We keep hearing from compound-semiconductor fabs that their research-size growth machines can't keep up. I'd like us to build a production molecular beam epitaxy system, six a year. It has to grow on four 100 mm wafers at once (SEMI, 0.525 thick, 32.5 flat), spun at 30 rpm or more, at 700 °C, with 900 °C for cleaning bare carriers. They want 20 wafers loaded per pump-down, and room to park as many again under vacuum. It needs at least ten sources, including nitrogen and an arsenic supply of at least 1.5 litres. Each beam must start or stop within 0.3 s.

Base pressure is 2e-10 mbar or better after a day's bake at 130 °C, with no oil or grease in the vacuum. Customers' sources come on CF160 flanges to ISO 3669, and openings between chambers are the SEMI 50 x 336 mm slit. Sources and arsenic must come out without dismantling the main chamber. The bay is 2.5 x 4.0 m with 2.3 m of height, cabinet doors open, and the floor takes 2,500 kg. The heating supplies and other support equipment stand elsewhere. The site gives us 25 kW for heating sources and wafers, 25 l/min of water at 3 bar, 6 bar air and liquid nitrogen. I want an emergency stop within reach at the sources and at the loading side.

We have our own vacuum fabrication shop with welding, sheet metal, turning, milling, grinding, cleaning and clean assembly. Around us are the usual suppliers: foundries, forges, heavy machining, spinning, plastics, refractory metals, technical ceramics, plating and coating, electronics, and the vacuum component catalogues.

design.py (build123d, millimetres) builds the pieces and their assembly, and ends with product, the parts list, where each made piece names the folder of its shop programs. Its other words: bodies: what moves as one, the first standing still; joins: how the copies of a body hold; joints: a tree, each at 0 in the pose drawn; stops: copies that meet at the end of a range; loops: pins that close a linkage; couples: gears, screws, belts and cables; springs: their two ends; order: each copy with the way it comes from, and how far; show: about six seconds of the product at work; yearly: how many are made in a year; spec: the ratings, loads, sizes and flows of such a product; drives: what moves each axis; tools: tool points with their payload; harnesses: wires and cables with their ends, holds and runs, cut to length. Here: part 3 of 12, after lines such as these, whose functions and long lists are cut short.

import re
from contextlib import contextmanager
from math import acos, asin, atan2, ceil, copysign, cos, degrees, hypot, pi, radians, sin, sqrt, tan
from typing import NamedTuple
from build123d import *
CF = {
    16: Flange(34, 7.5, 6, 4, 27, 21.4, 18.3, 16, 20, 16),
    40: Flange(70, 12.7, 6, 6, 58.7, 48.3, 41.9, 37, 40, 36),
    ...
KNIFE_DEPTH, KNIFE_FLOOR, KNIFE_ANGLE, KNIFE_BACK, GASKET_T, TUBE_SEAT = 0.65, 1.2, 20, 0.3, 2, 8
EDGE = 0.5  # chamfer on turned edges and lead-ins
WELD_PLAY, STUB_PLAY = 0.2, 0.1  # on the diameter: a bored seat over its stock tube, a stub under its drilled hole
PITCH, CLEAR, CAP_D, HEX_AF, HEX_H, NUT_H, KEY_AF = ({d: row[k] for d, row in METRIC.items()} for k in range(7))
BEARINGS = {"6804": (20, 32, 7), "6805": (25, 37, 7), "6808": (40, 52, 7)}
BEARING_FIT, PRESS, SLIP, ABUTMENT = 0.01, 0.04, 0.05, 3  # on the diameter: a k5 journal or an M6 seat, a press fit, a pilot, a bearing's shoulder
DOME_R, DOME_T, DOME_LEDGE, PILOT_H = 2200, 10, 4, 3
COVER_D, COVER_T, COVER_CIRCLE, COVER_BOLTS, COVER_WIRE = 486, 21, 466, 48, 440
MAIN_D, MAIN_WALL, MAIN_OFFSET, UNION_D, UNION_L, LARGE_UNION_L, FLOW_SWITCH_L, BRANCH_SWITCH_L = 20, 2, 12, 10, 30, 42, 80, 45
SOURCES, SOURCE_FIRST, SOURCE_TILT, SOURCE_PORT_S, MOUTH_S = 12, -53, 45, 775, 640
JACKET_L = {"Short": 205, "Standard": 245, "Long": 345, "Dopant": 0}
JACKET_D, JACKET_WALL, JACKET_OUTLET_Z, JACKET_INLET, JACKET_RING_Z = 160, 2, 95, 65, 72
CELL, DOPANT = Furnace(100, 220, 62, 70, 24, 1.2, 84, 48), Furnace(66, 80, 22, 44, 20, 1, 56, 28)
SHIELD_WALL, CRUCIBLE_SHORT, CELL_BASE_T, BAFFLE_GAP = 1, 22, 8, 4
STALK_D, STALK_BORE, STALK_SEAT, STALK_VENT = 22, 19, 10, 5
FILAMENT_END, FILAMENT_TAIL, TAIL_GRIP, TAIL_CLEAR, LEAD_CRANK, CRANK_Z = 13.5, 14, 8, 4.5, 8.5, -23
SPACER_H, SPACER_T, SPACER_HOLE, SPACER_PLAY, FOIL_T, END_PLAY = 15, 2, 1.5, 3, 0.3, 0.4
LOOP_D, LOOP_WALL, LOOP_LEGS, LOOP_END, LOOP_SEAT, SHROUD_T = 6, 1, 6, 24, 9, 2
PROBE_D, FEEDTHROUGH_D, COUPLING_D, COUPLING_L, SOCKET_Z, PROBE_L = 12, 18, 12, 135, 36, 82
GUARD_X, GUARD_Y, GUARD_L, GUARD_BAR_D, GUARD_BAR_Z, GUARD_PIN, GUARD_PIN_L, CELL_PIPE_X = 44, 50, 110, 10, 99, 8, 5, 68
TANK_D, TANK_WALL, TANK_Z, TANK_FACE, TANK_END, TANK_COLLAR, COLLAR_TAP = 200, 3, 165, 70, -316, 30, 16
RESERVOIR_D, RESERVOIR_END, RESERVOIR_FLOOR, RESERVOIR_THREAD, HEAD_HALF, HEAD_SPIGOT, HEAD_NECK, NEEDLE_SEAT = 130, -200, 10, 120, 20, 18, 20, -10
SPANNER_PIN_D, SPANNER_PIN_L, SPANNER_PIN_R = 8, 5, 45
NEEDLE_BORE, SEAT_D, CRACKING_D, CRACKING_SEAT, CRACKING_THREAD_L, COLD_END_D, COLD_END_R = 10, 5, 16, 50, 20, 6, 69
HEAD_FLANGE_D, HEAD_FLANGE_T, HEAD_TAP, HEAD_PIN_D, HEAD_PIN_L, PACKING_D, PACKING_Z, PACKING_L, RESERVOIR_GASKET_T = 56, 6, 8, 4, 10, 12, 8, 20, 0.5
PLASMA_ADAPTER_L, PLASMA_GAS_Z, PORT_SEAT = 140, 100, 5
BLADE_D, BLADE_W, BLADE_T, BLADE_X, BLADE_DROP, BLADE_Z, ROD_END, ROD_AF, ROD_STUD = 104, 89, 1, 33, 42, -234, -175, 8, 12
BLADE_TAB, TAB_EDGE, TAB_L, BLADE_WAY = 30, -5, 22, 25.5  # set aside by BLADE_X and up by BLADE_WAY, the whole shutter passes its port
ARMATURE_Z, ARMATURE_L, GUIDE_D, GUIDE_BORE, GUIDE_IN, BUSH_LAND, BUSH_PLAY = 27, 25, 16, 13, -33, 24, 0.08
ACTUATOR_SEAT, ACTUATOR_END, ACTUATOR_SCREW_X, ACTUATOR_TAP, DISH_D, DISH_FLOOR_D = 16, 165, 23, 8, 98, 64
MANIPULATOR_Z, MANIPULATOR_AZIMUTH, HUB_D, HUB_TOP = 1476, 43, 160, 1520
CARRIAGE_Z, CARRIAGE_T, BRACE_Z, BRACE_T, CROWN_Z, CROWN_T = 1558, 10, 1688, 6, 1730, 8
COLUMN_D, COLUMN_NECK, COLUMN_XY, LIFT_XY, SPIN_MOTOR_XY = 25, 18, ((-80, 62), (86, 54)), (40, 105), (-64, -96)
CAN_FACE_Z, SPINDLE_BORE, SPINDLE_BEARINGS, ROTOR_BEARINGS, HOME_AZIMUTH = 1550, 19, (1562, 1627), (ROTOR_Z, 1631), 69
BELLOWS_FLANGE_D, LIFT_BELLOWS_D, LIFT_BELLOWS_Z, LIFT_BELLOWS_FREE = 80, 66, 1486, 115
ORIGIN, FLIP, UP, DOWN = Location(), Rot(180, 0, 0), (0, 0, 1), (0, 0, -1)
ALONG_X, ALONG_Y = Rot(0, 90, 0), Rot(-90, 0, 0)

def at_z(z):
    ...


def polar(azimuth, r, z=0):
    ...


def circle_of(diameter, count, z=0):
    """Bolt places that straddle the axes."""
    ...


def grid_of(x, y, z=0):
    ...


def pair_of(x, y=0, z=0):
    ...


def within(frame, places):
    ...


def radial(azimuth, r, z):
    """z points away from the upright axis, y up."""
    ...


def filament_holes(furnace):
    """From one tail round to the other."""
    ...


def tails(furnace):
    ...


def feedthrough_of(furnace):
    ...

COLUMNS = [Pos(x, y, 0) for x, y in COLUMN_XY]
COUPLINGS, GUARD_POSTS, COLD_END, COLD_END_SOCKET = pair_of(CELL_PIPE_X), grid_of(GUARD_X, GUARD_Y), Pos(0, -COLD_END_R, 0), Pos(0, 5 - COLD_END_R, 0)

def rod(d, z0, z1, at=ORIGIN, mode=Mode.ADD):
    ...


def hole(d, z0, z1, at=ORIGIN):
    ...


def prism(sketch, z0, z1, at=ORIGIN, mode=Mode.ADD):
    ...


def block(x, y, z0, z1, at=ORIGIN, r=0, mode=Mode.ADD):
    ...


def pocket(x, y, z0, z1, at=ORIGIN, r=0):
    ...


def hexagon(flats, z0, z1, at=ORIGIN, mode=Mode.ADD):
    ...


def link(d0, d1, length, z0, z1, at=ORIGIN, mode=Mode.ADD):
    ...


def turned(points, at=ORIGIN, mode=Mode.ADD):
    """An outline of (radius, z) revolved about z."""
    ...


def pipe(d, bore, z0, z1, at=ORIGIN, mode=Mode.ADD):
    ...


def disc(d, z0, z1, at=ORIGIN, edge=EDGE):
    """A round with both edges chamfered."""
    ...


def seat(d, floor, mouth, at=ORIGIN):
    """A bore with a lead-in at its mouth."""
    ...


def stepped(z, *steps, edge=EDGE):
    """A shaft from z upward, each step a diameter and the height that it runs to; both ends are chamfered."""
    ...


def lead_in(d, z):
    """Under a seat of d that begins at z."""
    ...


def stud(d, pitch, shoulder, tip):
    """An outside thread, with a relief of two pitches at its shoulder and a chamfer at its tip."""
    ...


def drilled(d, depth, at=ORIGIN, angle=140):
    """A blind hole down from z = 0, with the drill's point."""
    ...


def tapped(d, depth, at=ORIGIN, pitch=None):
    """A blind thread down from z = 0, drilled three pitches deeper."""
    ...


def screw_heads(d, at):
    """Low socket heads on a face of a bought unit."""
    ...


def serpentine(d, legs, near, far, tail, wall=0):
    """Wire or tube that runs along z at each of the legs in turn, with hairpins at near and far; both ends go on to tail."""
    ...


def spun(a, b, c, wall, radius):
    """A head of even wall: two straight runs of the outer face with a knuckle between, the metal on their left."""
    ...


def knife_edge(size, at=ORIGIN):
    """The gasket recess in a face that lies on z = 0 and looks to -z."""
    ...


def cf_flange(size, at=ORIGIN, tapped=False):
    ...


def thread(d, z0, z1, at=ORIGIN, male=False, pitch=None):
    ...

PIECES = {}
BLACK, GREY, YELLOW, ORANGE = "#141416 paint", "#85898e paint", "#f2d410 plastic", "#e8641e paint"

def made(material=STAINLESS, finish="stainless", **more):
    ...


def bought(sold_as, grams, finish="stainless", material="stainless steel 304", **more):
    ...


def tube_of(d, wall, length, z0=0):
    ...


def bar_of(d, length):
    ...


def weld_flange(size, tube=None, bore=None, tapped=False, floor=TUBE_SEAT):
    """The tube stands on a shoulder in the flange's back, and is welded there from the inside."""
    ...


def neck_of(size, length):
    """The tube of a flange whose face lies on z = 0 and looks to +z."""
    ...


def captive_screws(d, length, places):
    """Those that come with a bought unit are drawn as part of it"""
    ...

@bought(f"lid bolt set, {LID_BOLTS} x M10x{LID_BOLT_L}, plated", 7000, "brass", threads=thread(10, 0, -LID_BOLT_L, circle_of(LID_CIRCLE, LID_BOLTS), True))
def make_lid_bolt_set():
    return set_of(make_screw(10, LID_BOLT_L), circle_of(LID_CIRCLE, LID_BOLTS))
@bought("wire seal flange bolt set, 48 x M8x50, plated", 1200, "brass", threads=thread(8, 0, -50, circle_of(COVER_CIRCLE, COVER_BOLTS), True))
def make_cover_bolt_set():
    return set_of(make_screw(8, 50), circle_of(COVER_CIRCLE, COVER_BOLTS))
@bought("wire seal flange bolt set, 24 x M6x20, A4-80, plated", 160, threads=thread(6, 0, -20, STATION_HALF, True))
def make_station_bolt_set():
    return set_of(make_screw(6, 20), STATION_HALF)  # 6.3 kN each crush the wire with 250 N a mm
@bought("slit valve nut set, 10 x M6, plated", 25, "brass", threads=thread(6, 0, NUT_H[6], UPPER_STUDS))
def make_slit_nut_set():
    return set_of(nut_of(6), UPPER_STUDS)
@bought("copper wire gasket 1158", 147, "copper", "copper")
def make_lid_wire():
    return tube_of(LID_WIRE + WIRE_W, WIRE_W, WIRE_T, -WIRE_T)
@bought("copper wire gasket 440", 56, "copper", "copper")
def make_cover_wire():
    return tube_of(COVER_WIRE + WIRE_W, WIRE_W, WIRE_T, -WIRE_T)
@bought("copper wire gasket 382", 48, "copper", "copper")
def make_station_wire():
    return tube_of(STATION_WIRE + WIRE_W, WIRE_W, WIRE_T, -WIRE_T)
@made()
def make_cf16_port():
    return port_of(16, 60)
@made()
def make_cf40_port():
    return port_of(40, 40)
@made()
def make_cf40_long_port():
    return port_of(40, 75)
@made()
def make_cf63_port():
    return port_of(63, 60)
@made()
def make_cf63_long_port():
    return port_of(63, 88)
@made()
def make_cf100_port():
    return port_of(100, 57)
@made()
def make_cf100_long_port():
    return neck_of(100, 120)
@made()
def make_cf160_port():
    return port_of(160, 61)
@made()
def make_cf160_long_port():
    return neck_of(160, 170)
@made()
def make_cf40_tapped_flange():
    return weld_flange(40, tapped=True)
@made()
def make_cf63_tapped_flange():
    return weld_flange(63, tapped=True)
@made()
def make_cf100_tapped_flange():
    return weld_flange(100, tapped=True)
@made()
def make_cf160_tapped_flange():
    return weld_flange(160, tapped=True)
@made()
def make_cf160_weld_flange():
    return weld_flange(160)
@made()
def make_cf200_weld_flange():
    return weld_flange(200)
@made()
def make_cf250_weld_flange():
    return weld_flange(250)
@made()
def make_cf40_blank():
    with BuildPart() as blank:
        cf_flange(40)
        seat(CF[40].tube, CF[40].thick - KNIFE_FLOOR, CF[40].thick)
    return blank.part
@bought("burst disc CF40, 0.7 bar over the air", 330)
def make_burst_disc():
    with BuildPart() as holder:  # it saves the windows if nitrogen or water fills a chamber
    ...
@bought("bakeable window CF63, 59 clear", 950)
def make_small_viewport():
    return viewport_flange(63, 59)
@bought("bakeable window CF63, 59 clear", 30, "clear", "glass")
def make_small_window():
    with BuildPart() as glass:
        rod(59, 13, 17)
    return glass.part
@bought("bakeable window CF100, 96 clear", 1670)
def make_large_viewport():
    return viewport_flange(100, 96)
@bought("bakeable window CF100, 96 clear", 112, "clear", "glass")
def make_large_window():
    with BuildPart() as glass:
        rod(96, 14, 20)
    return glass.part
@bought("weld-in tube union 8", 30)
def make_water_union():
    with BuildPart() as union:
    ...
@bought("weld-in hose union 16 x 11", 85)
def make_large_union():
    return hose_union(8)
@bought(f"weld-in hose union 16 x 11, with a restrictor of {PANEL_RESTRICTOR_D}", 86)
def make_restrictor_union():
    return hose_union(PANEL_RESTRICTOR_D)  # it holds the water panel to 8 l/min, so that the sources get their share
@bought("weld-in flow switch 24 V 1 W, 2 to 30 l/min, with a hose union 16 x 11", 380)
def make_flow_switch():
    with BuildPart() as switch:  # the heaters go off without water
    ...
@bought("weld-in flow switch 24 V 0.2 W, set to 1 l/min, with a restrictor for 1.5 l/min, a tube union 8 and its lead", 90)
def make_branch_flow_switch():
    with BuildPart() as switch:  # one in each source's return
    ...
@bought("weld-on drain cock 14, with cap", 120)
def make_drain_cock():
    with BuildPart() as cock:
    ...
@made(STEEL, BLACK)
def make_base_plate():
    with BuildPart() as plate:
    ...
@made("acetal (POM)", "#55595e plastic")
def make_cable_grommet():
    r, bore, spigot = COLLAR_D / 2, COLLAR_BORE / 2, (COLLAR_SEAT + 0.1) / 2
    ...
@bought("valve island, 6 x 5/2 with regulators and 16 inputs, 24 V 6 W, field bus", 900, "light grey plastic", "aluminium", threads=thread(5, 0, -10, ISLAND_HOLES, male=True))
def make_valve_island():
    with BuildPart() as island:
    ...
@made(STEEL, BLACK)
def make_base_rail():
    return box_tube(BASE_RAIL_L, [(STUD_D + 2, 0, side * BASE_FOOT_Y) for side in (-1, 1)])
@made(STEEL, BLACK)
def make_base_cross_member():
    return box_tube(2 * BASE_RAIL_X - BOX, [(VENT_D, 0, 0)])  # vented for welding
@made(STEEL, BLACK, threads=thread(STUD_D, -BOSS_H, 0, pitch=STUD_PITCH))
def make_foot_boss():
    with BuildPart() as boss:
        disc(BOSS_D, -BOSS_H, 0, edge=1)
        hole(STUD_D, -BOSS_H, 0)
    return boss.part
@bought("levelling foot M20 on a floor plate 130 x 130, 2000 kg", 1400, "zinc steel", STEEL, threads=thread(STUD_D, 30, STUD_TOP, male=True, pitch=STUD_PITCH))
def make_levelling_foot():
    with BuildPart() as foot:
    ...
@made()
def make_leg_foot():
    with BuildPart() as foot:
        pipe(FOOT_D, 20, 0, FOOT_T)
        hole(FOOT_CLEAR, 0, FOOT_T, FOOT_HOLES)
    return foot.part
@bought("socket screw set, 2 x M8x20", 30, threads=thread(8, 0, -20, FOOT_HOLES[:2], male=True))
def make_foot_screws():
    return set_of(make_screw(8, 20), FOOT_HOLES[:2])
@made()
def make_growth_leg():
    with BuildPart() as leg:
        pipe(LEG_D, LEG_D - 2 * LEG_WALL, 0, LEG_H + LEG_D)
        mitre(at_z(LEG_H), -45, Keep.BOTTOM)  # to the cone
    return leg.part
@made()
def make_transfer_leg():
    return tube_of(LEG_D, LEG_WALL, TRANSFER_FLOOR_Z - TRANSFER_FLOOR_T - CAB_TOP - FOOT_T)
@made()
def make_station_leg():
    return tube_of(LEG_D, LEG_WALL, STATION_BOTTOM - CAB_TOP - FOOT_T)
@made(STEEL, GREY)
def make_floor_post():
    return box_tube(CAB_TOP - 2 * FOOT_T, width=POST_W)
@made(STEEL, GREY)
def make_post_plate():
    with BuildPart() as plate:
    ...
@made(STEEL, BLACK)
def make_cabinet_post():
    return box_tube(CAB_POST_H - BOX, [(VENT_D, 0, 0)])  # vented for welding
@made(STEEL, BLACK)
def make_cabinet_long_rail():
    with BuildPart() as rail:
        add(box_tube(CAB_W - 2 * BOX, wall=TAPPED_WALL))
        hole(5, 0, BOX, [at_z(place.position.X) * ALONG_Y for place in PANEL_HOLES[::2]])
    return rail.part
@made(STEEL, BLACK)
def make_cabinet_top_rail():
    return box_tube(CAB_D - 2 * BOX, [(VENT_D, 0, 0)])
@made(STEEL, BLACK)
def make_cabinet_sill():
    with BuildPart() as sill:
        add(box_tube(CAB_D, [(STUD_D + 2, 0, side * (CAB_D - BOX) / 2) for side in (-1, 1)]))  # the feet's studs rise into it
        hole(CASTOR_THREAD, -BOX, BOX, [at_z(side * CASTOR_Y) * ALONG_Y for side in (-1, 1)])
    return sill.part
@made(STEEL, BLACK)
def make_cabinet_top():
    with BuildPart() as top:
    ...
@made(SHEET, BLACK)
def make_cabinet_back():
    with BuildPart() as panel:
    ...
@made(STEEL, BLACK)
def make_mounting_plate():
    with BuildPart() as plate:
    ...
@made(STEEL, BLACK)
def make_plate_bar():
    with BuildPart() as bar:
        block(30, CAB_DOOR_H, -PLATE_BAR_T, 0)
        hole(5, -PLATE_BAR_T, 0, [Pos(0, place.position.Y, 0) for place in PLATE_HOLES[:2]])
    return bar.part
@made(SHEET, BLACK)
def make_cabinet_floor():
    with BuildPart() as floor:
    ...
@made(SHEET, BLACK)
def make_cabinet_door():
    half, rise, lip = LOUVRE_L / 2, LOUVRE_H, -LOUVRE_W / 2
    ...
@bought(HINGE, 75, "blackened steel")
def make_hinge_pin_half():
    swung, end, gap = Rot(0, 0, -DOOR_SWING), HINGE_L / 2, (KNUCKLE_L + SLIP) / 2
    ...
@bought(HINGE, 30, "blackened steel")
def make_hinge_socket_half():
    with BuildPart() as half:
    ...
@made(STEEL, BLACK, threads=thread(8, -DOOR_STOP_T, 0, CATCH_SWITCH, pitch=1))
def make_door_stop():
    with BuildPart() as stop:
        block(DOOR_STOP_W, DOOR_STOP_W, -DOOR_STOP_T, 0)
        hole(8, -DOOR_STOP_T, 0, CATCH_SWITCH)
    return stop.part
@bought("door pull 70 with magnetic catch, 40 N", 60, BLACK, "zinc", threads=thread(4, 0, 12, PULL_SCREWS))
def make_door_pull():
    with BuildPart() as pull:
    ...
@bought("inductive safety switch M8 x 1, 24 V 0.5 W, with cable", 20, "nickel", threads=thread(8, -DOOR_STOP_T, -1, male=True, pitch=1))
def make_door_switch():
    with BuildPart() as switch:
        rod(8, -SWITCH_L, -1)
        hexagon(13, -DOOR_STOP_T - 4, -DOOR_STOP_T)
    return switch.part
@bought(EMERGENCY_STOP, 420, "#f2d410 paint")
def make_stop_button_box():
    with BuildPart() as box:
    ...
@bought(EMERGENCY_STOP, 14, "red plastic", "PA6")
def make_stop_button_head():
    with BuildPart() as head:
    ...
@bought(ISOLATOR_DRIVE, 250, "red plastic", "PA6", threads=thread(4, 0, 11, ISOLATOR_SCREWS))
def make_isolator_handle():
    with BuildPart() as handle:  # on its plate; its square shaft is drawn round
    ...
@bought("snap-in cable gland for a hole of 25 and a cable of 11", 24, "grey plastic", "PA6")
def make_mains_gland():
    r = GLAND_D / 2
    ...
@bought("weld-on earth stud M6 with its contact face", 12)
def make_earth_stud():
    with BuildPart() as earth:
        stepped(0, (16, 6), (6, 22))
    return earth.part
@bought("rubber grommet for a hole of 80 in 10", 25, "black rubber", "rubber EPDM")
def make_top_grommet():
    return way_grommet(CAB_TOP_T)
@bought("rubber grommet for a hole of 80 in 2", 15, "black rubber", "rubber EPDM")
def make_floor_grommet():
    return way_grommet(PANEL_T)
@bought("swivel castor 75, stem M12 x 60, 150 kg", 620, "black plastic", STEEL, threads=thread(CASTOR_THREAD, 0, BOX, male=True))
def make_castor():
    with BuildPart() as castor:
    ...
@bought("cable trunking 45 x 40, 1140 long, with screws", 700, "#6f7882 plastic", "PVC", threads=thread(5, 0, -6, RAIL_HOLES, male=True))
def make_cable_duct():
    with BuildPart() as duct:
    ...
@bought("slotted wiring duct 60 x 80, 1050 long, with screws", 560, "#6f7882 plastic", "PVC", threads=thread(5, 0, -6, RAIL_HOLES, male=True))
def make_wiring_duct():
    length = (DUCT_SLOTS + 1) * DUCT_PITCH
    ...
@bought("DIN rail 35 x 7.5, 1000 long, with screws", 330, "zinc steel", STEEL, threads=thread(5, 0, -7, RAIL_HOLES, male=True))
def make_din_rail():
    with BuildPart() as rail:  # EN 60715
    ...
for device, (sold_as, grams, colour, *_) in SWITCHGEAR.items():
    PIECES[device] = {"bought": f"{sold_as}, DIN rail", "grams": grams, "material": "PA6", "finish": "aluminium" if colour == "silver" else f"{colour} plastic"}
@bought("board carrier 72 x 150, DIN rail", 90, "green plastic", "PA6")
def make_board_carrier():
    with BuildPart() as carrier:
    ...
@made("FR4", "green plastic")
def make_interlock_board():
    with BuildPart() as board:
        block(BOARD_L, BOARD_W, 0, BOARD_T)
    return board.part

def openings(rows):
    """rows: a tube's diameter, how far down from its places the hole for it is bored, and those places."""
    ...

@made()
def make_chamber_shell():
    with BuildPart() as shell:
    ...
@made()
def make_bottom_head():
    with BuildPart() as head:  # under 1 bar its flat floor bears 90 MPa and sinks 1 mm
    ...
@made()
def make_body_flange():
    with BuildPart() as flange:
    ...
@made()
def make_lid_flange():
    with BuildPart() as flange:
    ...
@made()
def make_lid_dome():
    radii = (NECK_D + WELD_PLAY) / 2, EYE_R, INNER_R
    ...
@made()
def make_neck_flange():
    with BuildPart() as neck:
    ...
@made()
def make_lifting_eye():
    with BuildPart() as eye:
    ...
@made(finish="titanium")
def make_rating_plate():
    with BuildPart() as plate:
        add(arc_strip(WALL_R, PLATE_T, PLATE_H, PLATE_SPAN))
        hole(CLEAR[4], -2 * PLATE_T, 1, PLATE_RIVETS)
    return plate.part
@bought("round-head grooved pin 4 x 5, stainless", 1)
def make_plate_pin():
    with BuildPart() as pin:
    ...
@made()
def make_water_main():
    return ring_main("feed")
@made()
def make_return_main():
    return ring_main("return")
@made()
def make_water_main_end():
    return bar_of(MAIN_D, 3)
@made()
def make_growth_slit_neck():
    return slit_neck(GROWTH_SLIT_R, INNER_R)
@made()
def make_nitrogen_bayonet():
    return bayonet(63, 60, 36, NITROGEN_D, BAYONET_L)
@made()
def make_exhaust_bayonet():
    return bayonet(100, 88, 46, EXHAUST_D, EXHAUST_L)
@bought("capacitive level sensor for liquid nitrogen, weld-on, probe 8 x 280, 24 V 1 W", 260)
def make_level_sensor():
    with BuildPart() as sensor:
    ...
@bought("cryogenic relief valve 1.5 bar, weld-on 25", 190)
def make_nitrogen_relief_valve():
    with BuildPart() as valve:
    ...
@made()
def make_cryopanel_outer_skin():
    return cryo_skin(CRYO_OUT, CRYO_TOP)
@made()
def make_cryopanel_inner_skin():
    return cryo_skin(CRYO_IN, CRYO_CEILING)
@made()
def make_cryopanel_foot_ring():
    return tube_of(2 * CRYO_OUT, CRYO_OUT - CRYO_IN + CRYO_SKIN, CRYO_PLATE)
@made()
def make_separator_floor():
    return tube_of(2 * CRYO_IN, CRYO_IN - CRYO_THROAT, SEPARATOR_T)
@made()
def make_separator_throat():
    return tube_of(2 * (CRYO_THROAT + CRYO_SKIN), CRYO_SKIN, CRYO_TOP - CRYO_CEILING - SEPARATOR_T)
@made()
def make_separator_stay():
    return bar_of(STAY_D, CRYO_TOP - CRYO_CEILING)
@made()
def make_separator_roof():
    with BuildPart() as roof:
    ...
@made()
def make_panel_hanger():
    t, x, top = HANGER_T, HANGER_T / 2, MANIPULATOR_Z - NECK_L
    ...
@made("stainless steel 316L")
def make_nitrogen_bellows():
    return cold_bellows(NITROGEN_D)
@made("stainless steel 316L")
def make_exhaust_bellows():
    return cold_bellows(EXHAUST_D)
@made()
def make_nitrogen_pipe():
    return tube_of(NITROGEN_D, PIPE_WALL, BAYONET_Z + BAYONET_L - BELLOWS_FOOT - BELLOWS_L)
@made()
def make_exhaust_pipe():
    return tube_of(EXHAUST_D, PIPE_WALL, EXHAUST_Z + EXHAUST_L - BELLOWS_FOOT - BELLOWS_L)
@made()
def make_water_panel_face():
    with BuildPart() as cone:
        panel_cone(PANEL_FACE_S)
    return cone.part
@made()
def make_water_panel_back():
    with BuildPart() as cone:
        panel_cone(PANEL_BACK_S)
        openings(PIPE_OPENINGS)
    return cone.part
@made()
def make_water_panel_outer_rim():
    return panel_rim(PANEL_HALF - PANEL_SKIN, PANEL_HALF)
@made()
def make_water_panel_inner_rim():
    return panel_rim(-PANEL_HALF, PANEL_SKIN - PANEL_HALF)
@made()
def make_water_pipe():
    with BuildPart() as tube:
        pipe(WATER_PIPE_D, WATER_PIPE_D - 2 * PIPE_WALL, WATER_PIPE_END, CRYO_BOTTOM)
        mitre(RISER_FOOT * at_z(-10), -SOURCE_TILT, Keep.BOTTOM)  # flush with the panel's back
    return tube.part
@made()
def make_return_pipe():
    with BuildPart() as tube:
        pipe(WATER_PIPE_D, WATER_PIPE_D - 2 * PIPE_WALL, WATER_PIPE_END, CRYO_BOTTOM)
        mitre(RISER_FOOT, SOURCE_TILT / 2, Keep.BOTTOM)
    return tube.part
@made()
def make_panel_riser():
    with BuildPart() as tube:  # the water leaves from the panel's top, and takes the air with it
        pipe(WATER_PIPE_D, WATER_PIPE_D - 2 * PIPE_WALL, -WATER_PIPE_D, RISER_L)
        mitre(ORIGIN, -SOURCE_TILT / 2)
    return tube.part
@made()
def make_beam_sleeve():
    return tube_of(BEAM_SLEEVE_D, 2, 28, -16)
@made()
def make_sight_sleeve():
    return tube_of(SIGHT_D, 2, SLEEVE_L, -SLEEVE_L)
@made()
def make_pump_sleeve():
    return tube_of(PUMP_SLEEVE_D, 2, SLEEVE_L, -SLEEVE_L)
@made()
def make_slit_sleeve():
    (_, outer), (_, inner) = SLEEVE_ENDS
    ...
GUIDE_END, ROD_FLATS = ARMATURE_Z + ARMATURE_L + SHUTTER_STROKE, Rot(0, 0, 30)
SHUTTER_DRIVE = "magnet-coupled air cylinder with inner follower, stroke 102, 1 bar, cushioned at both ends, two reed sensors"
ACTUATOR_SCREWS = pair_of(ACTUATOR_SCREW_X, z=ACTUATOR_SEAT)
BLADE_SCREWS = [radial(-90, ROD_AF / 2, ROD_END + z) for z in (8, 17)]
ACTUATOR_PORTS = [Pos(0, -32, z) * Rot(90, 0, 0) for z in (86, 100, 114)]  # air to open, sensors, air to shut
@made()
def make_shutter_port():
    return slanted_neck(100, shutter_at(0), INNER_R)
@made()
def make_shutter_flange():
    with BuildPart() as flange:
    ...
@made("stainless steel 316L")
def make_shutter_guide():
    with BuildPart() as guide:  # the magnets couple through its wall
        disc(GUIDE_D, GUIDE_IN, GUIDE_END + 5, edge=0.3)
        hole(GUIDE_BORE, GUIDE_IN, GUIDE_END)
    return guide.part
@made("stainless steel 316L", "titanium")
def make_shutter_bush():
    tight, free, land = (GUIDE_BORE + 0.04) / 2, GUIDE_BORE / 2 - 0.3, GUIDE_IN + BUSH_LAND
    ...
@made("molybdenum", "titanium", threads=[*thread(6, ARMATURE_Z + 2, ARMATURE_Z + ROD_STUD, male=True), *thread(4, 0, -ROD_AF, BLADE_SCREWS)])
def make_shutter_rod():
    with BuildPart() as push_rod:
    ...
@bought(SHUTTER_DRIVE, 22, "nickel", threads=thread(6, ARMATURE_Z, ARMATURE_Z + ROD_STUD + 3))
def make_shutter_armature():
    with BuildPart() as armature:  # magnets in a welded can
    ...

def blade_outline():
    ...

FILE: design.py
@made("tantalum", "titanium")
def make_shutter_blade():
    t, top, low = BLADE_T, -ROD_AF / 2, -BLADE_DROP
    with BuildPart() as blade:  # two screws hold it on the rod's flat; the cushions land it at 100 mm/s, with 45 MPa in its leg
        with BuildSketch(Plane.YZ.offset(TAB_EDGE)) as bends:
            Polygon((top, ROD_END + TAB_L), (top - t, ROD_END + TAB_L), (top - t, ROD_END), (low - t, ROD_END), (low - t, BLADE_Z), (low, BLADE_Z), (low, ROD_END - t), (top, ROD_END - t), align=None)
            for corner, radius in (((top - t, ROD_END), t), ((low, ROD_END - t), t), ((top, ROD_END - t), 2 * t), ((low - t, ROD_END), 2 * t)):
                fillet(bends.vertices().sort_by_distance(corner)[0], radius)
        extrude(amount=BLADE_TAB, dir=(1, 0, 0))
        prism(blade_outline(), low - t, low, Pos(BLADE_X, 0, BLADE_Z) * ALONG_Y)
        hole(CLEAR[4], 0, t, BLADE_SCREWS)
    return blade.part


@bought(SHUTTER_DRIVE, 380, "aluminium", "aluminium", threads=thread(4, 0, -6, ACTUATOR_SCREWS, male=True))
def make_shutter_actuator():
    back = ACTUATOR_SEAT
    with BuildPart() as case:
        rod(60, back, back + 6)
        block(30, 38, back + 6, ACTUATOR_END, Pos(0, -3, 0), r=2)
        rod(10, -10, 0, ACTUATOR_PORTS)
        hole(GUIDE_D + 0.1, back, GUIDE_END + 7)
        hole(GUIDE_D + 6, back, back + 3)  # clears the weld
        pocket(1.6, 3, back + 6, ACTUATOR_END, pair_of(15, 11))  # for the cover's barbs
        captive_screws(4, 12, within(at_z(6), ACTUATOR_SCREWS))
    return case.part


@bought(SHUTTER_DRIVE, 30, YELLOW, "ABS")
def make_shutter_switch_cover():
    with BuildPart() as cover:
        with BuildSketch(Plane.XY.offset(CF[100].thick + 6)):
            Polygon((0, 16), (1, 16), (1, 25.5), (15, 25.5), (15, 12.5), (14.3, 12.5), (14.3, 11.5), (15, 10), (16.2, 10), (16.2, 25.5), (14.7, 27), (0, 27), align=None)
            mirror(about=Plane.YZ)
        extrude(amount=ACTUATOR_END - CF[100].thick - 6)
        block(30, 11, ACTUATOR_END, ACTUATOR_END + 2, Pos(0, 21, 0), r=2)
        block(12, 18, ACTUATOR_END, ACTUATOR_END + 2, Pos(0, 10, 0), r=3)
        pocket(6, 10, ACTUATOR_END, ACTUATOR_END + 2, Pos(0, 9, 0), r=2)
        screw_heads(5, [radial(90, 27, z) for z in (55, 135)])  # they set the end switches
    return cover.part


# ---------------------------------------------------------------- effusion cells


def furnace_of(kind):
    return DOPANT if kind == "Dopant" else CELL


def mouth_z(kind):
    """From the cell flange's face."""
    return MOUTH_S - SOURCE_PORT_S - JACKET_L[kind]


def base_z(kind):
    """The back of the furnace's base, from the cell flange's face."""
    return mouth_z(kind) + furnace_of(kind).length + CELL_BASE_T


def jacket_unions(kind):
    """The water enters low on the left and leaves high on the right."""
    return [at_z(z) * Rot(0, side, 0) * at_z(JACKET_D / 2) for z, side in ((JACKET_L[kind] - JACKET_INLET, -90), (JACKET_OUTLET_Z, 90))]


def jacket_tube(kind):
    return tube_of(CF[160].tube, JACKET_WALL, JACKET_L[kind] - 2 * TUBE_SEAT, TUBE_SEAT)


def jacket_sleeve(kind):
    with BuildPart() as sleeve:
        pipe(JACKET_D, JACKET_D - 2 * JACKET_WALL, CF[160].thick, JACKET_L[kind] - CF[160].thick)
        hole(UNION_D, -2 * JACKET_WALL, 1, jacket_unions(kind))
    return sleeve.part


STALK_VENT_PLACE = at_z(-14) * ALONG_X * at_z(STALK_D / 2)


def stalk(kind):
    with BuildPart() as support:  # thin tantalum, so that no steel runs hot: it leads 20 to 70 W to the flange
        pipe(STALK_D, STALK_BORE, base_z(kind) - CELL_BASE_T, STALK_SEAT)
        hole(STALK_VENT, -STALK_D, 0, STALK_VENT_PLACE)
    return support.part


def power_leads(kind, inlet, crank=0):
    """Two molybdenum leads in one ceramic; their ends are crimped on the filament's tails."""
    furnace, end = furnace_of(kind), base_z(kind) + FILAMENT_TAIL
    rod(FEEDTHROUGH_D - STUB_PLAY, KNIFE_FLOOR, SOCKET_Z, inlet)
    rod(4, end - TAIL_GRIP, CRANK_Z, tails(furnace))
    rod(4, CRANK_Z - 2, KNIFE_FLOOR, within(Pos(0, crank, 0), tails(furnace)))
    if crank:
        block(4.4, crank + 4.4, CRANK_Z - 4, CRANK_Z, [Pos(tail.position + (0, crank / 2, 0)) for tail in tails(furnace)])
    hole(furnace.wire, end - TAIL_GRIP, end, tails(furnace))


def make_feedthroughs(kind):
    inlet = feedthrough_of(furnace_of(kind))
    with BuildPart() as pair:
        power_leads(kind, inlet)
        rod(25, SOCKET_Z - 10, SOCKET_Z, inlet)  # M23 socket
        rod(3, base_z(kind) - CELL_BASE_T - CRUCIBLE_SHORT + 0.5, 10)  # the thermocouple ends under the crucible's floor
        rod(PROBE_D - STUB_PLAY, KNIFE_FLOOR, PROBE_L)  # and in an M12 socket
        if kind != "Dopant":
            rod(34, 50, 65)
            rod(16, 65, PROBE_L)
    return pair.part


for cell in JACKET_L:
    PIECES[f"{cell} feedthroughs"] = {"bought": f"weld-in feedthrough pair: power 2 x 28 A with M23 socket, and type C thermocouple {CELL_BASE_T + CRUCIBLE_SHORT - base_z(cell)} long", "grams": 150 if cell == "Dopant" else 300, "material": "stainless steel 304", "finish": "stainless"}


@made()
def make_short_jacket_tube():
    return jacket_tube("Short")


@made()
def make_standard_jacket_tube():
    return jacket_tube("Standard")


@made()
def make_long_jacket_tube():
    return jacket_tube("Long")


@made()
def make_short_jacket_sleeve():
    return jacket_sleeve("Short")


@made()
def make_standard_jacket_sleeve():
    return jacket_sleeve("Standard")


@made()
def make_long_jacket_sleeve():
    return jacket_sleeve("Long")


@made("tantalum", "titanium")
def make_short_stalk():
    return stalk("Short")


@made("tantalum", "titanium")
def make_standard_stalk():
    return stalk("Standard")


@made("tantalum", "titanium")
def make_long_stalk():
    return stalk("Long")


@made("tantalum", "titanium")
def make_dopant_stalk():
    return stalk("Dopant")


@made()
def make_jacket_ring():
    with BuildPart() as ring:
        pipe(JACKET_D + 16, JACKET_D + 2 * WELD_PLAY, 0, 4)
    return ring.part


def source_flange(bore, inlet):
    cf_flange(160)
    hole(bore, 0, CF[160].thick)
    hole(STALK_D + STUB_PLAY, 0, STALK_SEAT)
    hole(FEEDTHROUGH_D, 0, CF[160].thick, inlet)


@made()
def make_cell_flange():
    with BuildPart() as flange:
        source_flange(PROBE_D, feedthrough_of(CELL))
        hole(COUPLING_D, 0, CF[160].thick, COUPLINGS)
        drilled(GUARD_PIN, GUARD_PIN_L + 1, within(at_z(CF[160].thick), GUARD_POSTS))
    return flange.part


@made()
def make_dopant_flange():
    with BuildPart() as flange:
        source_flange(PROBE_D, feedthrough_of(DOPANT))
    return flange.part


@made()
def make_guard_post():
    pin = (GUARD_PIN - STUB_PLAY) / 2
    with BuildPart() as post:
        turned([(0, -GUARD_PIN_L), (pin - EDGE, -GUARD_PIN_L), (pin, EDGE - GUARD_PIN_L), (pin, 0), (8, 0), (8, 14), (6, 16), (6, GUARD_L - 24), (8, GUARD_L - 22), (8, GUARD_L - 1), (7, GUARD_L), (0, GUARD_L)])
        hole(GUARD_BAR_D + STUB_PLAY, -8, 8, at_z(GUARD_BAR_Z) * ALONG_X)
    return post.part


@made()
def make_guard_bar():
    with BuildPart() as bar:
        disc(GUARD_BAR_D, -GUARD_X - 12, GUARD_X + 12, edge=1)
    return bar.part


COUPLING_OUTLET = at_z(COUPLING_L - 10) * Rot(90, 0, 0) * at_z(26)


@bought("weld-in water quick coupling with an elbow for hose 8 and a socket for tube 6", 150)
def make_cell_coupling():
    with BuildPart() as coupling:
        rod(COUPLING_D - STUB_PLAY, KNIFE_FLOOR, COUPLING_L)
        hexagon(17, 62, 76)
        rod(22, 84, 112)
        hexagon(19, 116, COUPLING_L - 2)
        rod(UNION_D, -26, 0, COUPLING_OUTLET)
        hexagon(14, -12, -1, COUPLING_OUTLET)
        hole(LOOP_D + STUB_PLAY, 0, LOOP_SEAT)
        hole(LOOP_D - 2 * LOOP_WALL, 0, COUPLING_L - 10)
        hole(5, -29, 0, COUPLING_OUTLET)
    return coupling.part


LOOP_PLACES = [polar(180 * k / (LOOP_LEGS - 1), CELL_PIPE_X) for k in range(LOOP_LEGS)]


def loop_turns(kind):
    return mouth_z(kind) + LOOP_END, base_z(kind), LOOP_SEAT

def cooling_loop(kind):
    with BuildPart() as loop:  # its legs are brazed to the shroud, and it turns beyond the ends
        serpentine(LOOP_D, LOOP_PLACES, *loop_turns(kind), LOOP_WALL)
    return loop.part


@made("stainless steel 316L")
def make_short_cooling_loop():
    return cooling_loop("Short")


@made("stainless steel 316L")
def make_standard_cooling_loop():
    return cooling_loop("Standard")


@made("stainless steel 316L")
def make_long_cooling_loop():
    return cooling_loop("Long")


@made("copper OFHC", "nickel")
def make_cooling_shroud():
    """It closes round the furnace and takes the 600 W that its side gives off; the far side stays within 45 K of the water."""
    return tube_of(2 * CELL_PIPE_X - LOOP_D, SHROUD_T, CELL.length + CELL_BASE_T - LOOP_END, LOOP_END)


# The furnace, from its mouth on z = 0: a filament threaded through two pierced rings, inside a foil and a shield. Its hairpins move
# 3 as it heats, and have 7 of room; under them a groove makes a heat shield of the base's face
def heat_shield(furnace):
    return tube_of(furnace.d, SHIELD_WALL, furnace.length + CELL_BASE_T - 2 * SHIELD_WALL, SHIELD_WALL)


def foil(furnace):
    return tube_of(furnace.foil, FOIL_T, furnace.length - SHIELD_WALL - 2 * SPACER_T - END_PLAY, SHIELD_WALL + SPACER_T + END_PLAY)


def shield_cap(furnace, opening):
    return tube_of(furnace.d, (furnace.d - opening) / 2, SHIELD_WALL)


def crucible(furnace):
    r, floor = furnace.crucible / 2, furnace.length - CRUCIBLE_SHORT
    with BuildPart() as pot:
        spun((r, -1), (r, floor), (0, floor), 1, r // 2)
        pipe(furnace.crucible + 22, furnace.crucible - 2, -1, 0)
    return pot.part


def filament_turns(furnace):
    return FILAMENT_END, furnace.length + SHIELD_WALL - FILAMENT_END, furnace.length + CELL_BASE_T + FILAMENT_TAIL


def filament(furnace):
    with BuildPart() as wire:
        serpentine(furnace.wire, filament_holes(furnace), *filament_turns(furnace))
    return wire.part


def spacer_hat(furnace):
    """The brim centres it in the shield, the foil slips over its crown."""
    brim, crown, bore = (furnace.d - SPACER_PLAY) / 2, furnace.foil / 2 - FOIL_T - 0.4, furnace.crucible / 2 + 0.6
    with BuildPart() as hat:
        turned([(crown - SPACER_T, 0), (brim, 0), (brim, SPACER_T), (crown, SPACER_T), (crown, SPACER_H), (bore, SPACER_H), (bore, SPACER_H - SPACER_T), (crown - SPACER_T, SPACER_H - SPACER_T)])
    return hat.part


def spacer_ring(furnace):
    with BuildPart() as ring:
        add(spacer_hat(furnace))
        hole(SPACER_HOLE, 0, SPACER_H, filament_holes(furnace))
    return ring.part


def furnace_base(furnace):
    r, rim = furnace.d / 2 - SHIELD_WALL - WELD_PLAY / 2, CELL_BASE_T - SHIELD_WALL
    with BuildPart() as base:  # its rim is as thin as the shield that is welded to it
        turned([(0, 0), (r - EDGE, 0), (r, EDGE), (r, rim), (furnace.d / 2, rim), (furnace.d / 2, CELL_BASE_T), (0, CELL_BASE_T)])
        pipe(furnace.d, furnace.hub, SHIELD_WALL, SHIELD_WALL + BAFFLE_GAP, mode=Mode.SUBTRACT)
        hole(STALK_D + STUB_PLAY, 0, CELL_BASE_T)
        hole(TAIL_CLEAR, 0, CELL_BASE_T, tails(furnace))
    return base.part


@made("tantalum", "titanium")
def make_cell_shield():
    return heat_shield(CELL)


@made("tantalum", "titanium")
def make_dopant_shield():
    return heat_shield(DOPANT)


@made("tantalum", "titanium")
def make_cell_foil():
    return foil(CELL)


@made("tantalum", "titanium")
def make_dopant_foil():
    return foil(DOPANT)


@made("tantalum", "titanium")
def make_shield_cap():
    return shield_cap(CELL, CELL.crucible + 1)


@made("tantalum", "titanium")
def make_dopant_cap():
    return shield_cap(DOPANT, DOPANT.crucible + 1)


@made("ceramic PBN", "white plastic")
def make_cell_crucible():
    return crucible(CELL)


@made("ceramic PBN", "white plastic")
def make_dopant_crucible():
    return crucible(DOPANT)  # 18 cm3


@made("tantalum", "titanium", flexible=True)
def make_cell_heater():
    return filament(CELL)  # 5 m, 3.2 ohm hot: 1500 W at 70 V


@made("tantalum", "titanium", flexible=True)
def make_dopant_heater():
    return filament(DOPANT)  # 1.3 m, 1.15 ohm hot: 680 W at 28 V; at 1200 C the mouth loses 85 W, the side 200, ends and stalk 280


@made("ceramic PBN", "white plastic")
def make_spacer_ring():
    return spacer_ring(CELL)


@made("ceramic PBN", "white plastic")
def make_dopant_spacer_ring():
    return spacer_ring(DOPANT)


@made("tantalum", "titanium")
def make_cell_base():
    return furnace_base(CELL)


@made("tantalum", "titanium")
def make_dopant_base():
    return furnace_base(DOPANT)


# ---------------------------------------------------------------- arsenic cracker and plasma source

NEEDLE_DRIVE = "bellows-sealed needle drive CF40, stepper 24 V 12 W, stroke 4"
PLASMA = "RF nitrogen plasma source CF63, 600 W, with matching unit"
PLASMA_WATER = [at_z(32) * Rot(0, side, 0) * at_z(70) for side in (-90, 90)]
TANK_SIDE = Rot(-90, 0, 0)  # from the tank's axis toward the chamber
TANK_OPENINGS = [(CF[40].tube, 15, [TANK_SIDE * at_z(TANK_D / 2 + 1)])]
NEEDLE_FACE = TANK_FACE + CF[160].thick + 40 - PORT_SEAT
HEAD_SEAT = TANK_FACE + KNIFE_FLOOR
HEAD_TOP, HEAD_END, RESERVOIR_TOP = HEAD_SEAT + PILOT_H, -HEAD_HALF - HEAD_SPIGOT, -HEAD_HALF - RESERVOIR_GASKET_T
HEAD_SCREWS, HEAD_PIN = circle_of(42, 3), polar(0, 21)  # the pin turns the head's side port to the neck
HEATER_SOCKET_D, HEATER_SOCKET_Z, CRACKER_INLET = 17, TANK_FACE + 56, feedthrough_of(CELL)
CRACKER_SOCKET = CRACKER_INLET * radial(90, 22, SOCKET_Z + 8)


@made()
def make_cracker_flange():
    with BuildPart() as flange:
        source_flange(STALK_BORE, CRACKER_INLET)
        seat(CF[40].tube + WELD_PLAY, CF[160].thick - PORT_SEAT, CF[160].thick)
    return flange.part


@made()
def make_cracker_neck():
    foot = CF[160].thick - PORT_SEAT
    return tube_of(CF[40].tube, TANK_WALL, TANK_Z - TANK_D / 2 + 2 * TANK_WALL - foot, foot)


@made()
def make_cracker_tank():
    with BuildPart() as tank:
        pipe(TANK_D, TANK_D - 2 * TANK_WALL, TANK_END + TANK_COLLAR, TANK_FACE - TANK_COLLAR)
        openings(TANK_OPENINGS)
    return tank.part


@made()
def make_cracker_floor():
    with BuildPart() as floor:  # CF160: the reservoir comes out here to be filled, and the cracker stays on its port
        cf_flange(160)
    return floor.part


@made()
def make_cracker_collar():
    f = CF[160]
    with BuildPart() as collar:
        disc(f.outside, -TANK_COLLAR, 0)
        disc(TANK_D - 2 * (TANK_WALL + WELD_PLAY), -TANK_COLLAR - PILOT_H, -1)
        hole(f.bore, -TANK_COLLAR - PILOT_H, 0)
        knife_edge(160, FLIP)
        tapped(f.thread, COLLAR_TAP, circle_of(f.circle, f.bolts))
    return collar.part


@made()
def make_cracker_cover():
    with BuildPart() as cover:
        add(weld_flange(160, CF[40].tube, HEAD_NECK, floor=CF[160].thick - PORT_SEAT))
        hole(HEATER_SOCKET_D, 0, CF[160].thick, COLD_END_SOCKET)
        tapped(4, HEAD_TAP, [place * at_z(KNIFE_FLOOR) * FLIP for place in HEAD_SCREWS])
        drilled(HEAD_PIN_D + SLIP, HEAD_TAP, HEAD_PIN * at_z(KNIFE_FLOOR) * FLIP)
    return cover.part


CRACKING_PORT = TANK_SIDE * at_z(RESERVOIR_D / 2)
SPANNER_HOLES = within(at_z(RESERVOIR_END) * FLIP, pair_of(SPANNER_PIN_R))


@made("titanium grade 2", "titanium", threads=[*thread(RESERVOIR_THREAD, HEAD_END, -HEAD_HALF - 4, male=True, pitch=2), *thread(CRACKING_D, CRACKING_SEAT, RESERVOIR_D / 2, TANK_SIDE, pitch=1)])
def make_cracker_valve_head():
    under = HEAD_SEAT - HEAD_FLANGE_T
    with BuildPart() as head:  # it is held at 450 C, over the charge's 380; its thin neck loses 35 W to the cover
        disc(RESERVOIR_D, -HEAD_HALF, HEAD_HALF)
        stepped(0, (HEAD_NECK, under), (HEAD_FLANGE_D, HEAD_SEAT), (HEAD_NECK - SLIP, HEAD_TOP))
        stud(RESERVOIR_THREAD, 2, -HEAD_HALF, HEAD_END)
        hole(SEAT_D, HEAD_END, NEEDLE_SEAT)
        hole(NEEDLE_BORE, NEEDLE_SEAT, PACKING_Z)
        hole(PACKING_D, PACKING_Z, HEAD_TOP)
        hole(NEEDLE_BORE - 1, -RESERVOIR_D / 2, 0, CRACKING_PORT)
        tapped(CRACKING_D, RESERVOIR_D / 2 - CRACKING_SEAT, CRACKING_PORT, 1)
        hole(CLEAR[4], under, HEAD_SEAT, HEAD_SCREWS)
        hole(HEAD_PIN_D, under, HEAD_SEAT, HEAD_PIN)
    return head.part


@bought(f"ISO2338 {HEAD_PIN_D}x{HEAD_PIN_L}", 1)
def make_head_pin():
    return bar_of(HEAD_PIN_D, HEAD_PIN_L)


@bought("graphite stem packing 8 x 12 x 20, purified", 2, "dark grey plastic", "graphite")
def make_needle_packing():
    return tube_of(PACKING_D, (PACKING_D - 8 - SLIP) / 2, PACKING_L, PACKING_Z)  # in the hot head; its running gap lets 0.1% of the vapour by to the cold drive


@bought("graphite foil gasket 130 x 120 x 0.5, purified", 1, "dark grey plastic", "graphite")
def make_reservoir_gasket():
    return tube_of(RESERVOIR_D, (RESERVOIR_D - RESERVOIR_THREAD - WELD_PLAY) / 2, RESERVOIR_GASKET_T, RESERVOIR_TOP)  # as the reservoir's thread squeezes it


@made("titanium grade 2", "titanium", threads=thread(RESERVOIR_THREAD, HEAD_END - 2, RESERVOIR_TOP, pitch=2))
def make_cracker_reservoir():
    with BuildPart() as reservoir:  # 1.7 litres
        disc(RESERVOIR_D, RESERVOIR_END, RESERVOIR_TOP)
        hole(RESERVOIR_THREAD - 2, RESERVOIR_END + RESERVOIR_FLOOR, -HEAD_HALF)
        hole(RESERVOIR_THREAD, HEAD_END - 2, -HEAD_HALF)
        drilled(SPANNER_PIN_D, SPANNER_PIN_L, SPANNER_HOLES, 118)  # a pin key unscrews it through the tank's end
    return reservoir.part


@bought("two-zone heater sleeve 130 x 210 with a weld-in M17 socket, 120 V, 800 and 300 W, each zone with type K thermocouple and thermal fuse", 1300)
def make_reservoir_heater():
    with BuildPart() as sleeve:  # its upper zone keeps the valve hotter than the charge
        pipe(2 * COLD_END_R, RESERVOIR_D + STUB_PLAY, RESERVOIR_END + 10, HEAD_HALF)
        hole(CRACKING_D + 8, -10, 10, CRACKING_PORT)
        rod(COLD_END_D, 0, HEAD_SEAT, COLD_END)
        rod(HEATER_SOCKET_D - STUB_PLAY, HEAD_SEAT, HEATER_SOCKET_Z, COLD_END_SOCKET)
    return sleeve.part


@made("tantalum", "titanium", threads=thread(CRACKING_D, CRACKING_SEAT, CRACKING_SEAT + CRACKING_THREAD_L, male=True, pitch=1))
def make_cracking_tube():
    """Heated from both ends. Bright tantalum radiates so little that all of it is hotter than the valve once the zone is over 650 C."""
    return tube_of(CRACKING_D, 2, TANK_Z + SOURCE_PORT_S - MOUTH_S - CRACKING_SEAT + 2, CRACKING_SEAT)


@bought("weld-in feedthrough 2 x 28 A and type C thermocouple, with an M23 socket at its side", 130)
def make_cracker_power_lead():
    with BuildPart() as lead:
        power_leads("Dopant", CRACKER_INLET, LEAD_CRANK)
        rod(25, -31, 0, CRACKER_SOCKET)
        rod(1.5, base_z("Dopant"), KNIFE_FLOOR, CRACKER_INLET * Pos(0, -6, 0))
    return lead.part


@bought(NEEDLE_DRIVE, 1100)
def make_needle_drive():
    with BuildPart() as case:
        cf_flange(40)
        rod(36, CF[40].thick, 60)
        block(42, 42, 60, 105, r=5)
        hole(8.1, 0, 40)
        hole(20.2, 40, 50)
    return case.part


@bought(NEEDLE_DRIVE, 80)
def make_needle():
    with BuildPart() as needle:
        turned([(0, -6), (1, -6), (SEAT_D / 2 - 0.1, 0), (0, 0)], at_z(NEEDLE_SEAT - NEEDLE_FACE))  # the taper meters, the shoulder shuts
        rod(8, NEEDLE_SEAT - NEEDLE_FACE, 40)
        rod(20, 40, 46)
    return needle.part


@made()
def make_plasma_adapter():
    return weld_flange(160, CF[63].tube, CF[63].bore)


@made()
def make_plasma_neck():
    return neck_of(63, PLASMA_ADAPTER_L - TUBE_SEAT)


@bought(PLASMA, 6500)
def make_plasma_source():
    mouth = MOUTH_S - SOURCE_PORT_S - PLASMA_ADAPTER_L
    with BuildPart() as source:
        cf_flange(63)
        rod(56, mouth, 5)
        hole(40, mouth, mouth + 100)  # discharge tube
        rod(34, 5, 40)
        rod(8, -60, 0, PLASMA_WATER)
        rod(16, 40, PLASMA_GAS_Z)
        hexagon(22, 70, 86)
        block(16, 50, 54, 70, Pos(0, -30, 0))
        block(16, 14, 54, 70, Pos(0, -58, 0))
        add(matching_unit())
    return source.part


def matching_unit():
    axis, front = Pos(0, -115, 0), -65
    with BuildPart() as unit:
        block(125, 100, -15, 207, axis)
        chamfer(unit.edges().filter_by(Axis.Z), 14)
        chamfer(unit.edges().group_by(Axis.Z)[-1], 8)
        pocket(80, 50, 205, 207, axis, r=4)
        pocket(60, 4, 125, 180, Pos(0, front, 0))
        with BuildSketch(Plane.XY.offset(114)) as gap:
            with Locations(axis):
                Rectangle(125, 100)
                with BuildSketch(mode=Mode.PRIVATE) as core:
                    Rectangle(123, 98)
                    chamfer(core.vertices(), 13.5)
                add(core.sketch, mode=Mode.SUBTRACT)
        extrude(gap.sketch, 1.5, mode=Mode.SUBTRACT)
        rod(8, front - 2, front + 2, [at_z(z) * ALONG_Y for z in (88, 135, 190)])
        rod(8, -64.5, 64.5, [axis * at_z(z) * ALONG_X for z in (40, 105, 125, 190)])
        screw_heads(5, within(axis, grid_of(46, 30, 207)))
    return unit.part


# ---------------------------------------------------------------- manipulator

COVER_TOP = MANIPULATOR_Z + COVER_T
CARRIAGE_TOP, LIFT_BELLOWS_TOP = CARRIAGE_Z + CARRIAGE_T, CAN_FACE_Z - CF[40].thick
HUB_PORTS, HEATER_POSTS, LIFT_SCREWS, MOTOR_SCREWS = circle_of(120, 8), circle_of(44, 3), grid_of(21, 21), grid_of(15.5, 15.5)
LIFT_CYLINDER = "three-position air cylinder bore 40, pulling, strokes 15 and 90, with rod lock and three reed switches"
MAGNET_COUPLING = "coaxial magnet coupling 52 x 25, 8 poles, SmCo, 3 N m"
STEPPER = "stepper motor NEMA 17, 24 V 10 W, 0.45 N m"
(SPINDLE_D, CAN_BORE, THIN_W), (CAN_D, ROTOR_BORE, _) = BEARINGS["6805"], BEARINGS["6808"]
CAN_SEAT, ROTOR_SEAT = CAN_BORE - BEARING_FIT, ROTOR_BORE - 2 * BEARING_FIT  # N6 where the outer ring turns
HUB_BORE, HUB_PORT_D, COLUMN_STUD, COLUMN_TAP, COLUMN_BUSH_D, COLUMN_BUSH_ENDS = 46, 10, 11, 14, 43, (-35, 50)
BALL_BUSH_D, BALL_BUSH_L, BALL_BUSH_PLAY, TOMMY_D, TOMMY_HOLE = 35, 40, 0.02, 6, radial(0, COLUMN_NECK / 2, BRACE_Z + 14)
MOTOR_SHAFT_D, MOTOR_FLAT, MOTOR_BOSS, MOTOR_TAP, ROTOR_RIM_D, ROTOR_RIM_T, NOTCH_D = 5, 2, 22, 4.5, 90, 3, 8
HOME_NOTCH, HOME_SENSOR, SENSOR_SCREWS = polar(HOME_AZIMUTH, ROTOR_RIM_D / 2), polar(HOME_AZIMUTH, ROTOR_RIM_D / 2 + 7), [Pos(0, y, 0) for y in (-9, 9)]
PULLEY_CLAMP, BELT_TRACK = Pos(-5.5, 3, -0.25) * ALONG_Y, (3.5, 12.5)
SPINDLE_PROBE, SPINDLE_PROBE_L, TC_SOCKET_Z, TC_PLUG_Z, TC_PLUG_TOP = Pos(76, -70, 0), 140, 57, 84, 116
TC_PLUG = 16, 10
WELD_IN_PROBE = "weld-in type K thermocouple 3 x 140, with socket and plug"


def cover_disc(z=0):
    disc(COVER_D, z, z + COVER_T, edge=1)
    hole(CLEAR[8], z, z + COVER_T, circle_of(COVER_CIRCLE, COVER_BOLTS))


def web(a, b, d0, d1, z0, z1):
    link(d0, d1, hypot(b[0] - a[0], b[1] - a[1]), z0, z1, Pos(*a, 0) * Rot(0, 0, degrees(atan2(b[1] - a[1], b[0] - a[0]))))


@made(threads=thread(10, COVER_TOP - COLUMN_STUD - 1, COVER_TOP, COLUMNS))
def make_manipulator_flange():
    with BuildPart() as flange:
        cover_disc(MANIPULATOR_Z)
        disc(HUB_D, COVER_TOP - 1, HUB_TOP, edge=1)
        hole(HUB_BORE, MANIPULATOR_Z, HUB_TOP)
        hole(LIFT_BELLOWS_D + 4, LIFT_BELLOWS_Z, HUB_TOP)  # the bellows stands in this well
        hole(HUB_PORT_D, MANIPULATOR_Z, HUB_TOP, [*HUB_PORTS, SPINDLE_PROBE])
        tapped(10, COLUMN_STUD + 1, within(at_z(COVER_TOP), COLUMNS))  # they take eye bolts until the columns go in
    return flange.part


@bought("weld-in signal feedthrough, 1 x 5 A, capped", 25, "brass")
def make_signal_feedthrough():
    with BuildPart() as feedthrough:  # a spare, for the user's own probes
        rod(HUB_PORT_D - STUB_PLAY, -6, 6)
        hexagon(14, 6, 13)
        rod(7, 13, 20)
    return feedthrough.part


@bought(WELD_IN_PROBE, 200)
def make_spindle_thermocouple():
    with BuildPart() as probe:  # it trips the heater before the spindle's bearings and magnets overheat
        turned([(0, 0), (20, 0), (20, 3), (7, 25), (7, TC_SOCKET_Z), (0, TC_SOCKET_Z)])
        hexagon(17, 30, 38)
        rod(HUB_PORT_D - STUB_PLAY, -6, 0)
        rod(3, -SPINDLE_PROBE_L, 0)
    return probe.part


@bought(WELD_IN_PROBE, 17, YELLOW, "PBT-GF30")
def make_thermocouple_plug():
    with BuildPart() as plug:  # with its socket and their locking clip
        block(*TC_PLUG, TC_SOCKET_Z, TC_PLUG_TOP, r=3)
        block(*[side + 3 for side in TC_PLUG], TC_PLUG_Z - 10, TC_PLUG_Z + 10, r=4.5)
    return plug.part


@made("stainless steel 420", threads=[*thread(10, COVER_TOP - COLUMN_STUD, COVER_TOP - 2 * PITCH[10], male=True), *thread(8, CROWN_Z - COLUMN_TAP, CROWN_Z)])
def make_guide_column():
    with BuildPart() as column:
        stepped(COVER_TOP, (COLUMN_D - BALL_BUSH_PLAY, BRACE_Z), (COLUMN_NECK - STUB_PLAY, CROWN_Z - 0.2))  # the crown draws spacer and brace tight
        stud(10, PITCH[10], COVER_TOP, COVER_TOP - COLUMN_STUD)
        tapped(8, COLUMN_TAP, at_z(CROWN_Z))
        hole(TOMMY_D, -COLUMN_NECK, 0, TOMMY_HOLE)  # for the bar that screws it home
    return column.part


@made()
def make_column_spacer():
    return tube_of(40, (40 - COLUMN_NECK) / 2, CROWN_Z - BRACE_Z - BRACE_T)


@made()
def make_column_bush():
    low, high = COLUMN_BUSH_ENDS
    with BuildPart() as bush:  # its two ball bushings bear the 23 N m of the cylinder's offset
        lead_in(COLUMN_BUSH_D + 2 * PRESS, 0)
        stepped(low, (40, 0), (COLUMN_BUSH_D + 2 * PRESS, CARRIAGE_T), (COLUMN_BUSH_D + ABUTMENT, high))
        hole(BALL_BUSH_D - ABUTMENT, low, high)
        seat(BALL_BUSH_D - BEARING_FIT, low + BALL_BUSH_L, low)
        seat(BALL_BUSH_D - BEARING_FIT, high - BALL_BUSH_L, high)
    return bush.part
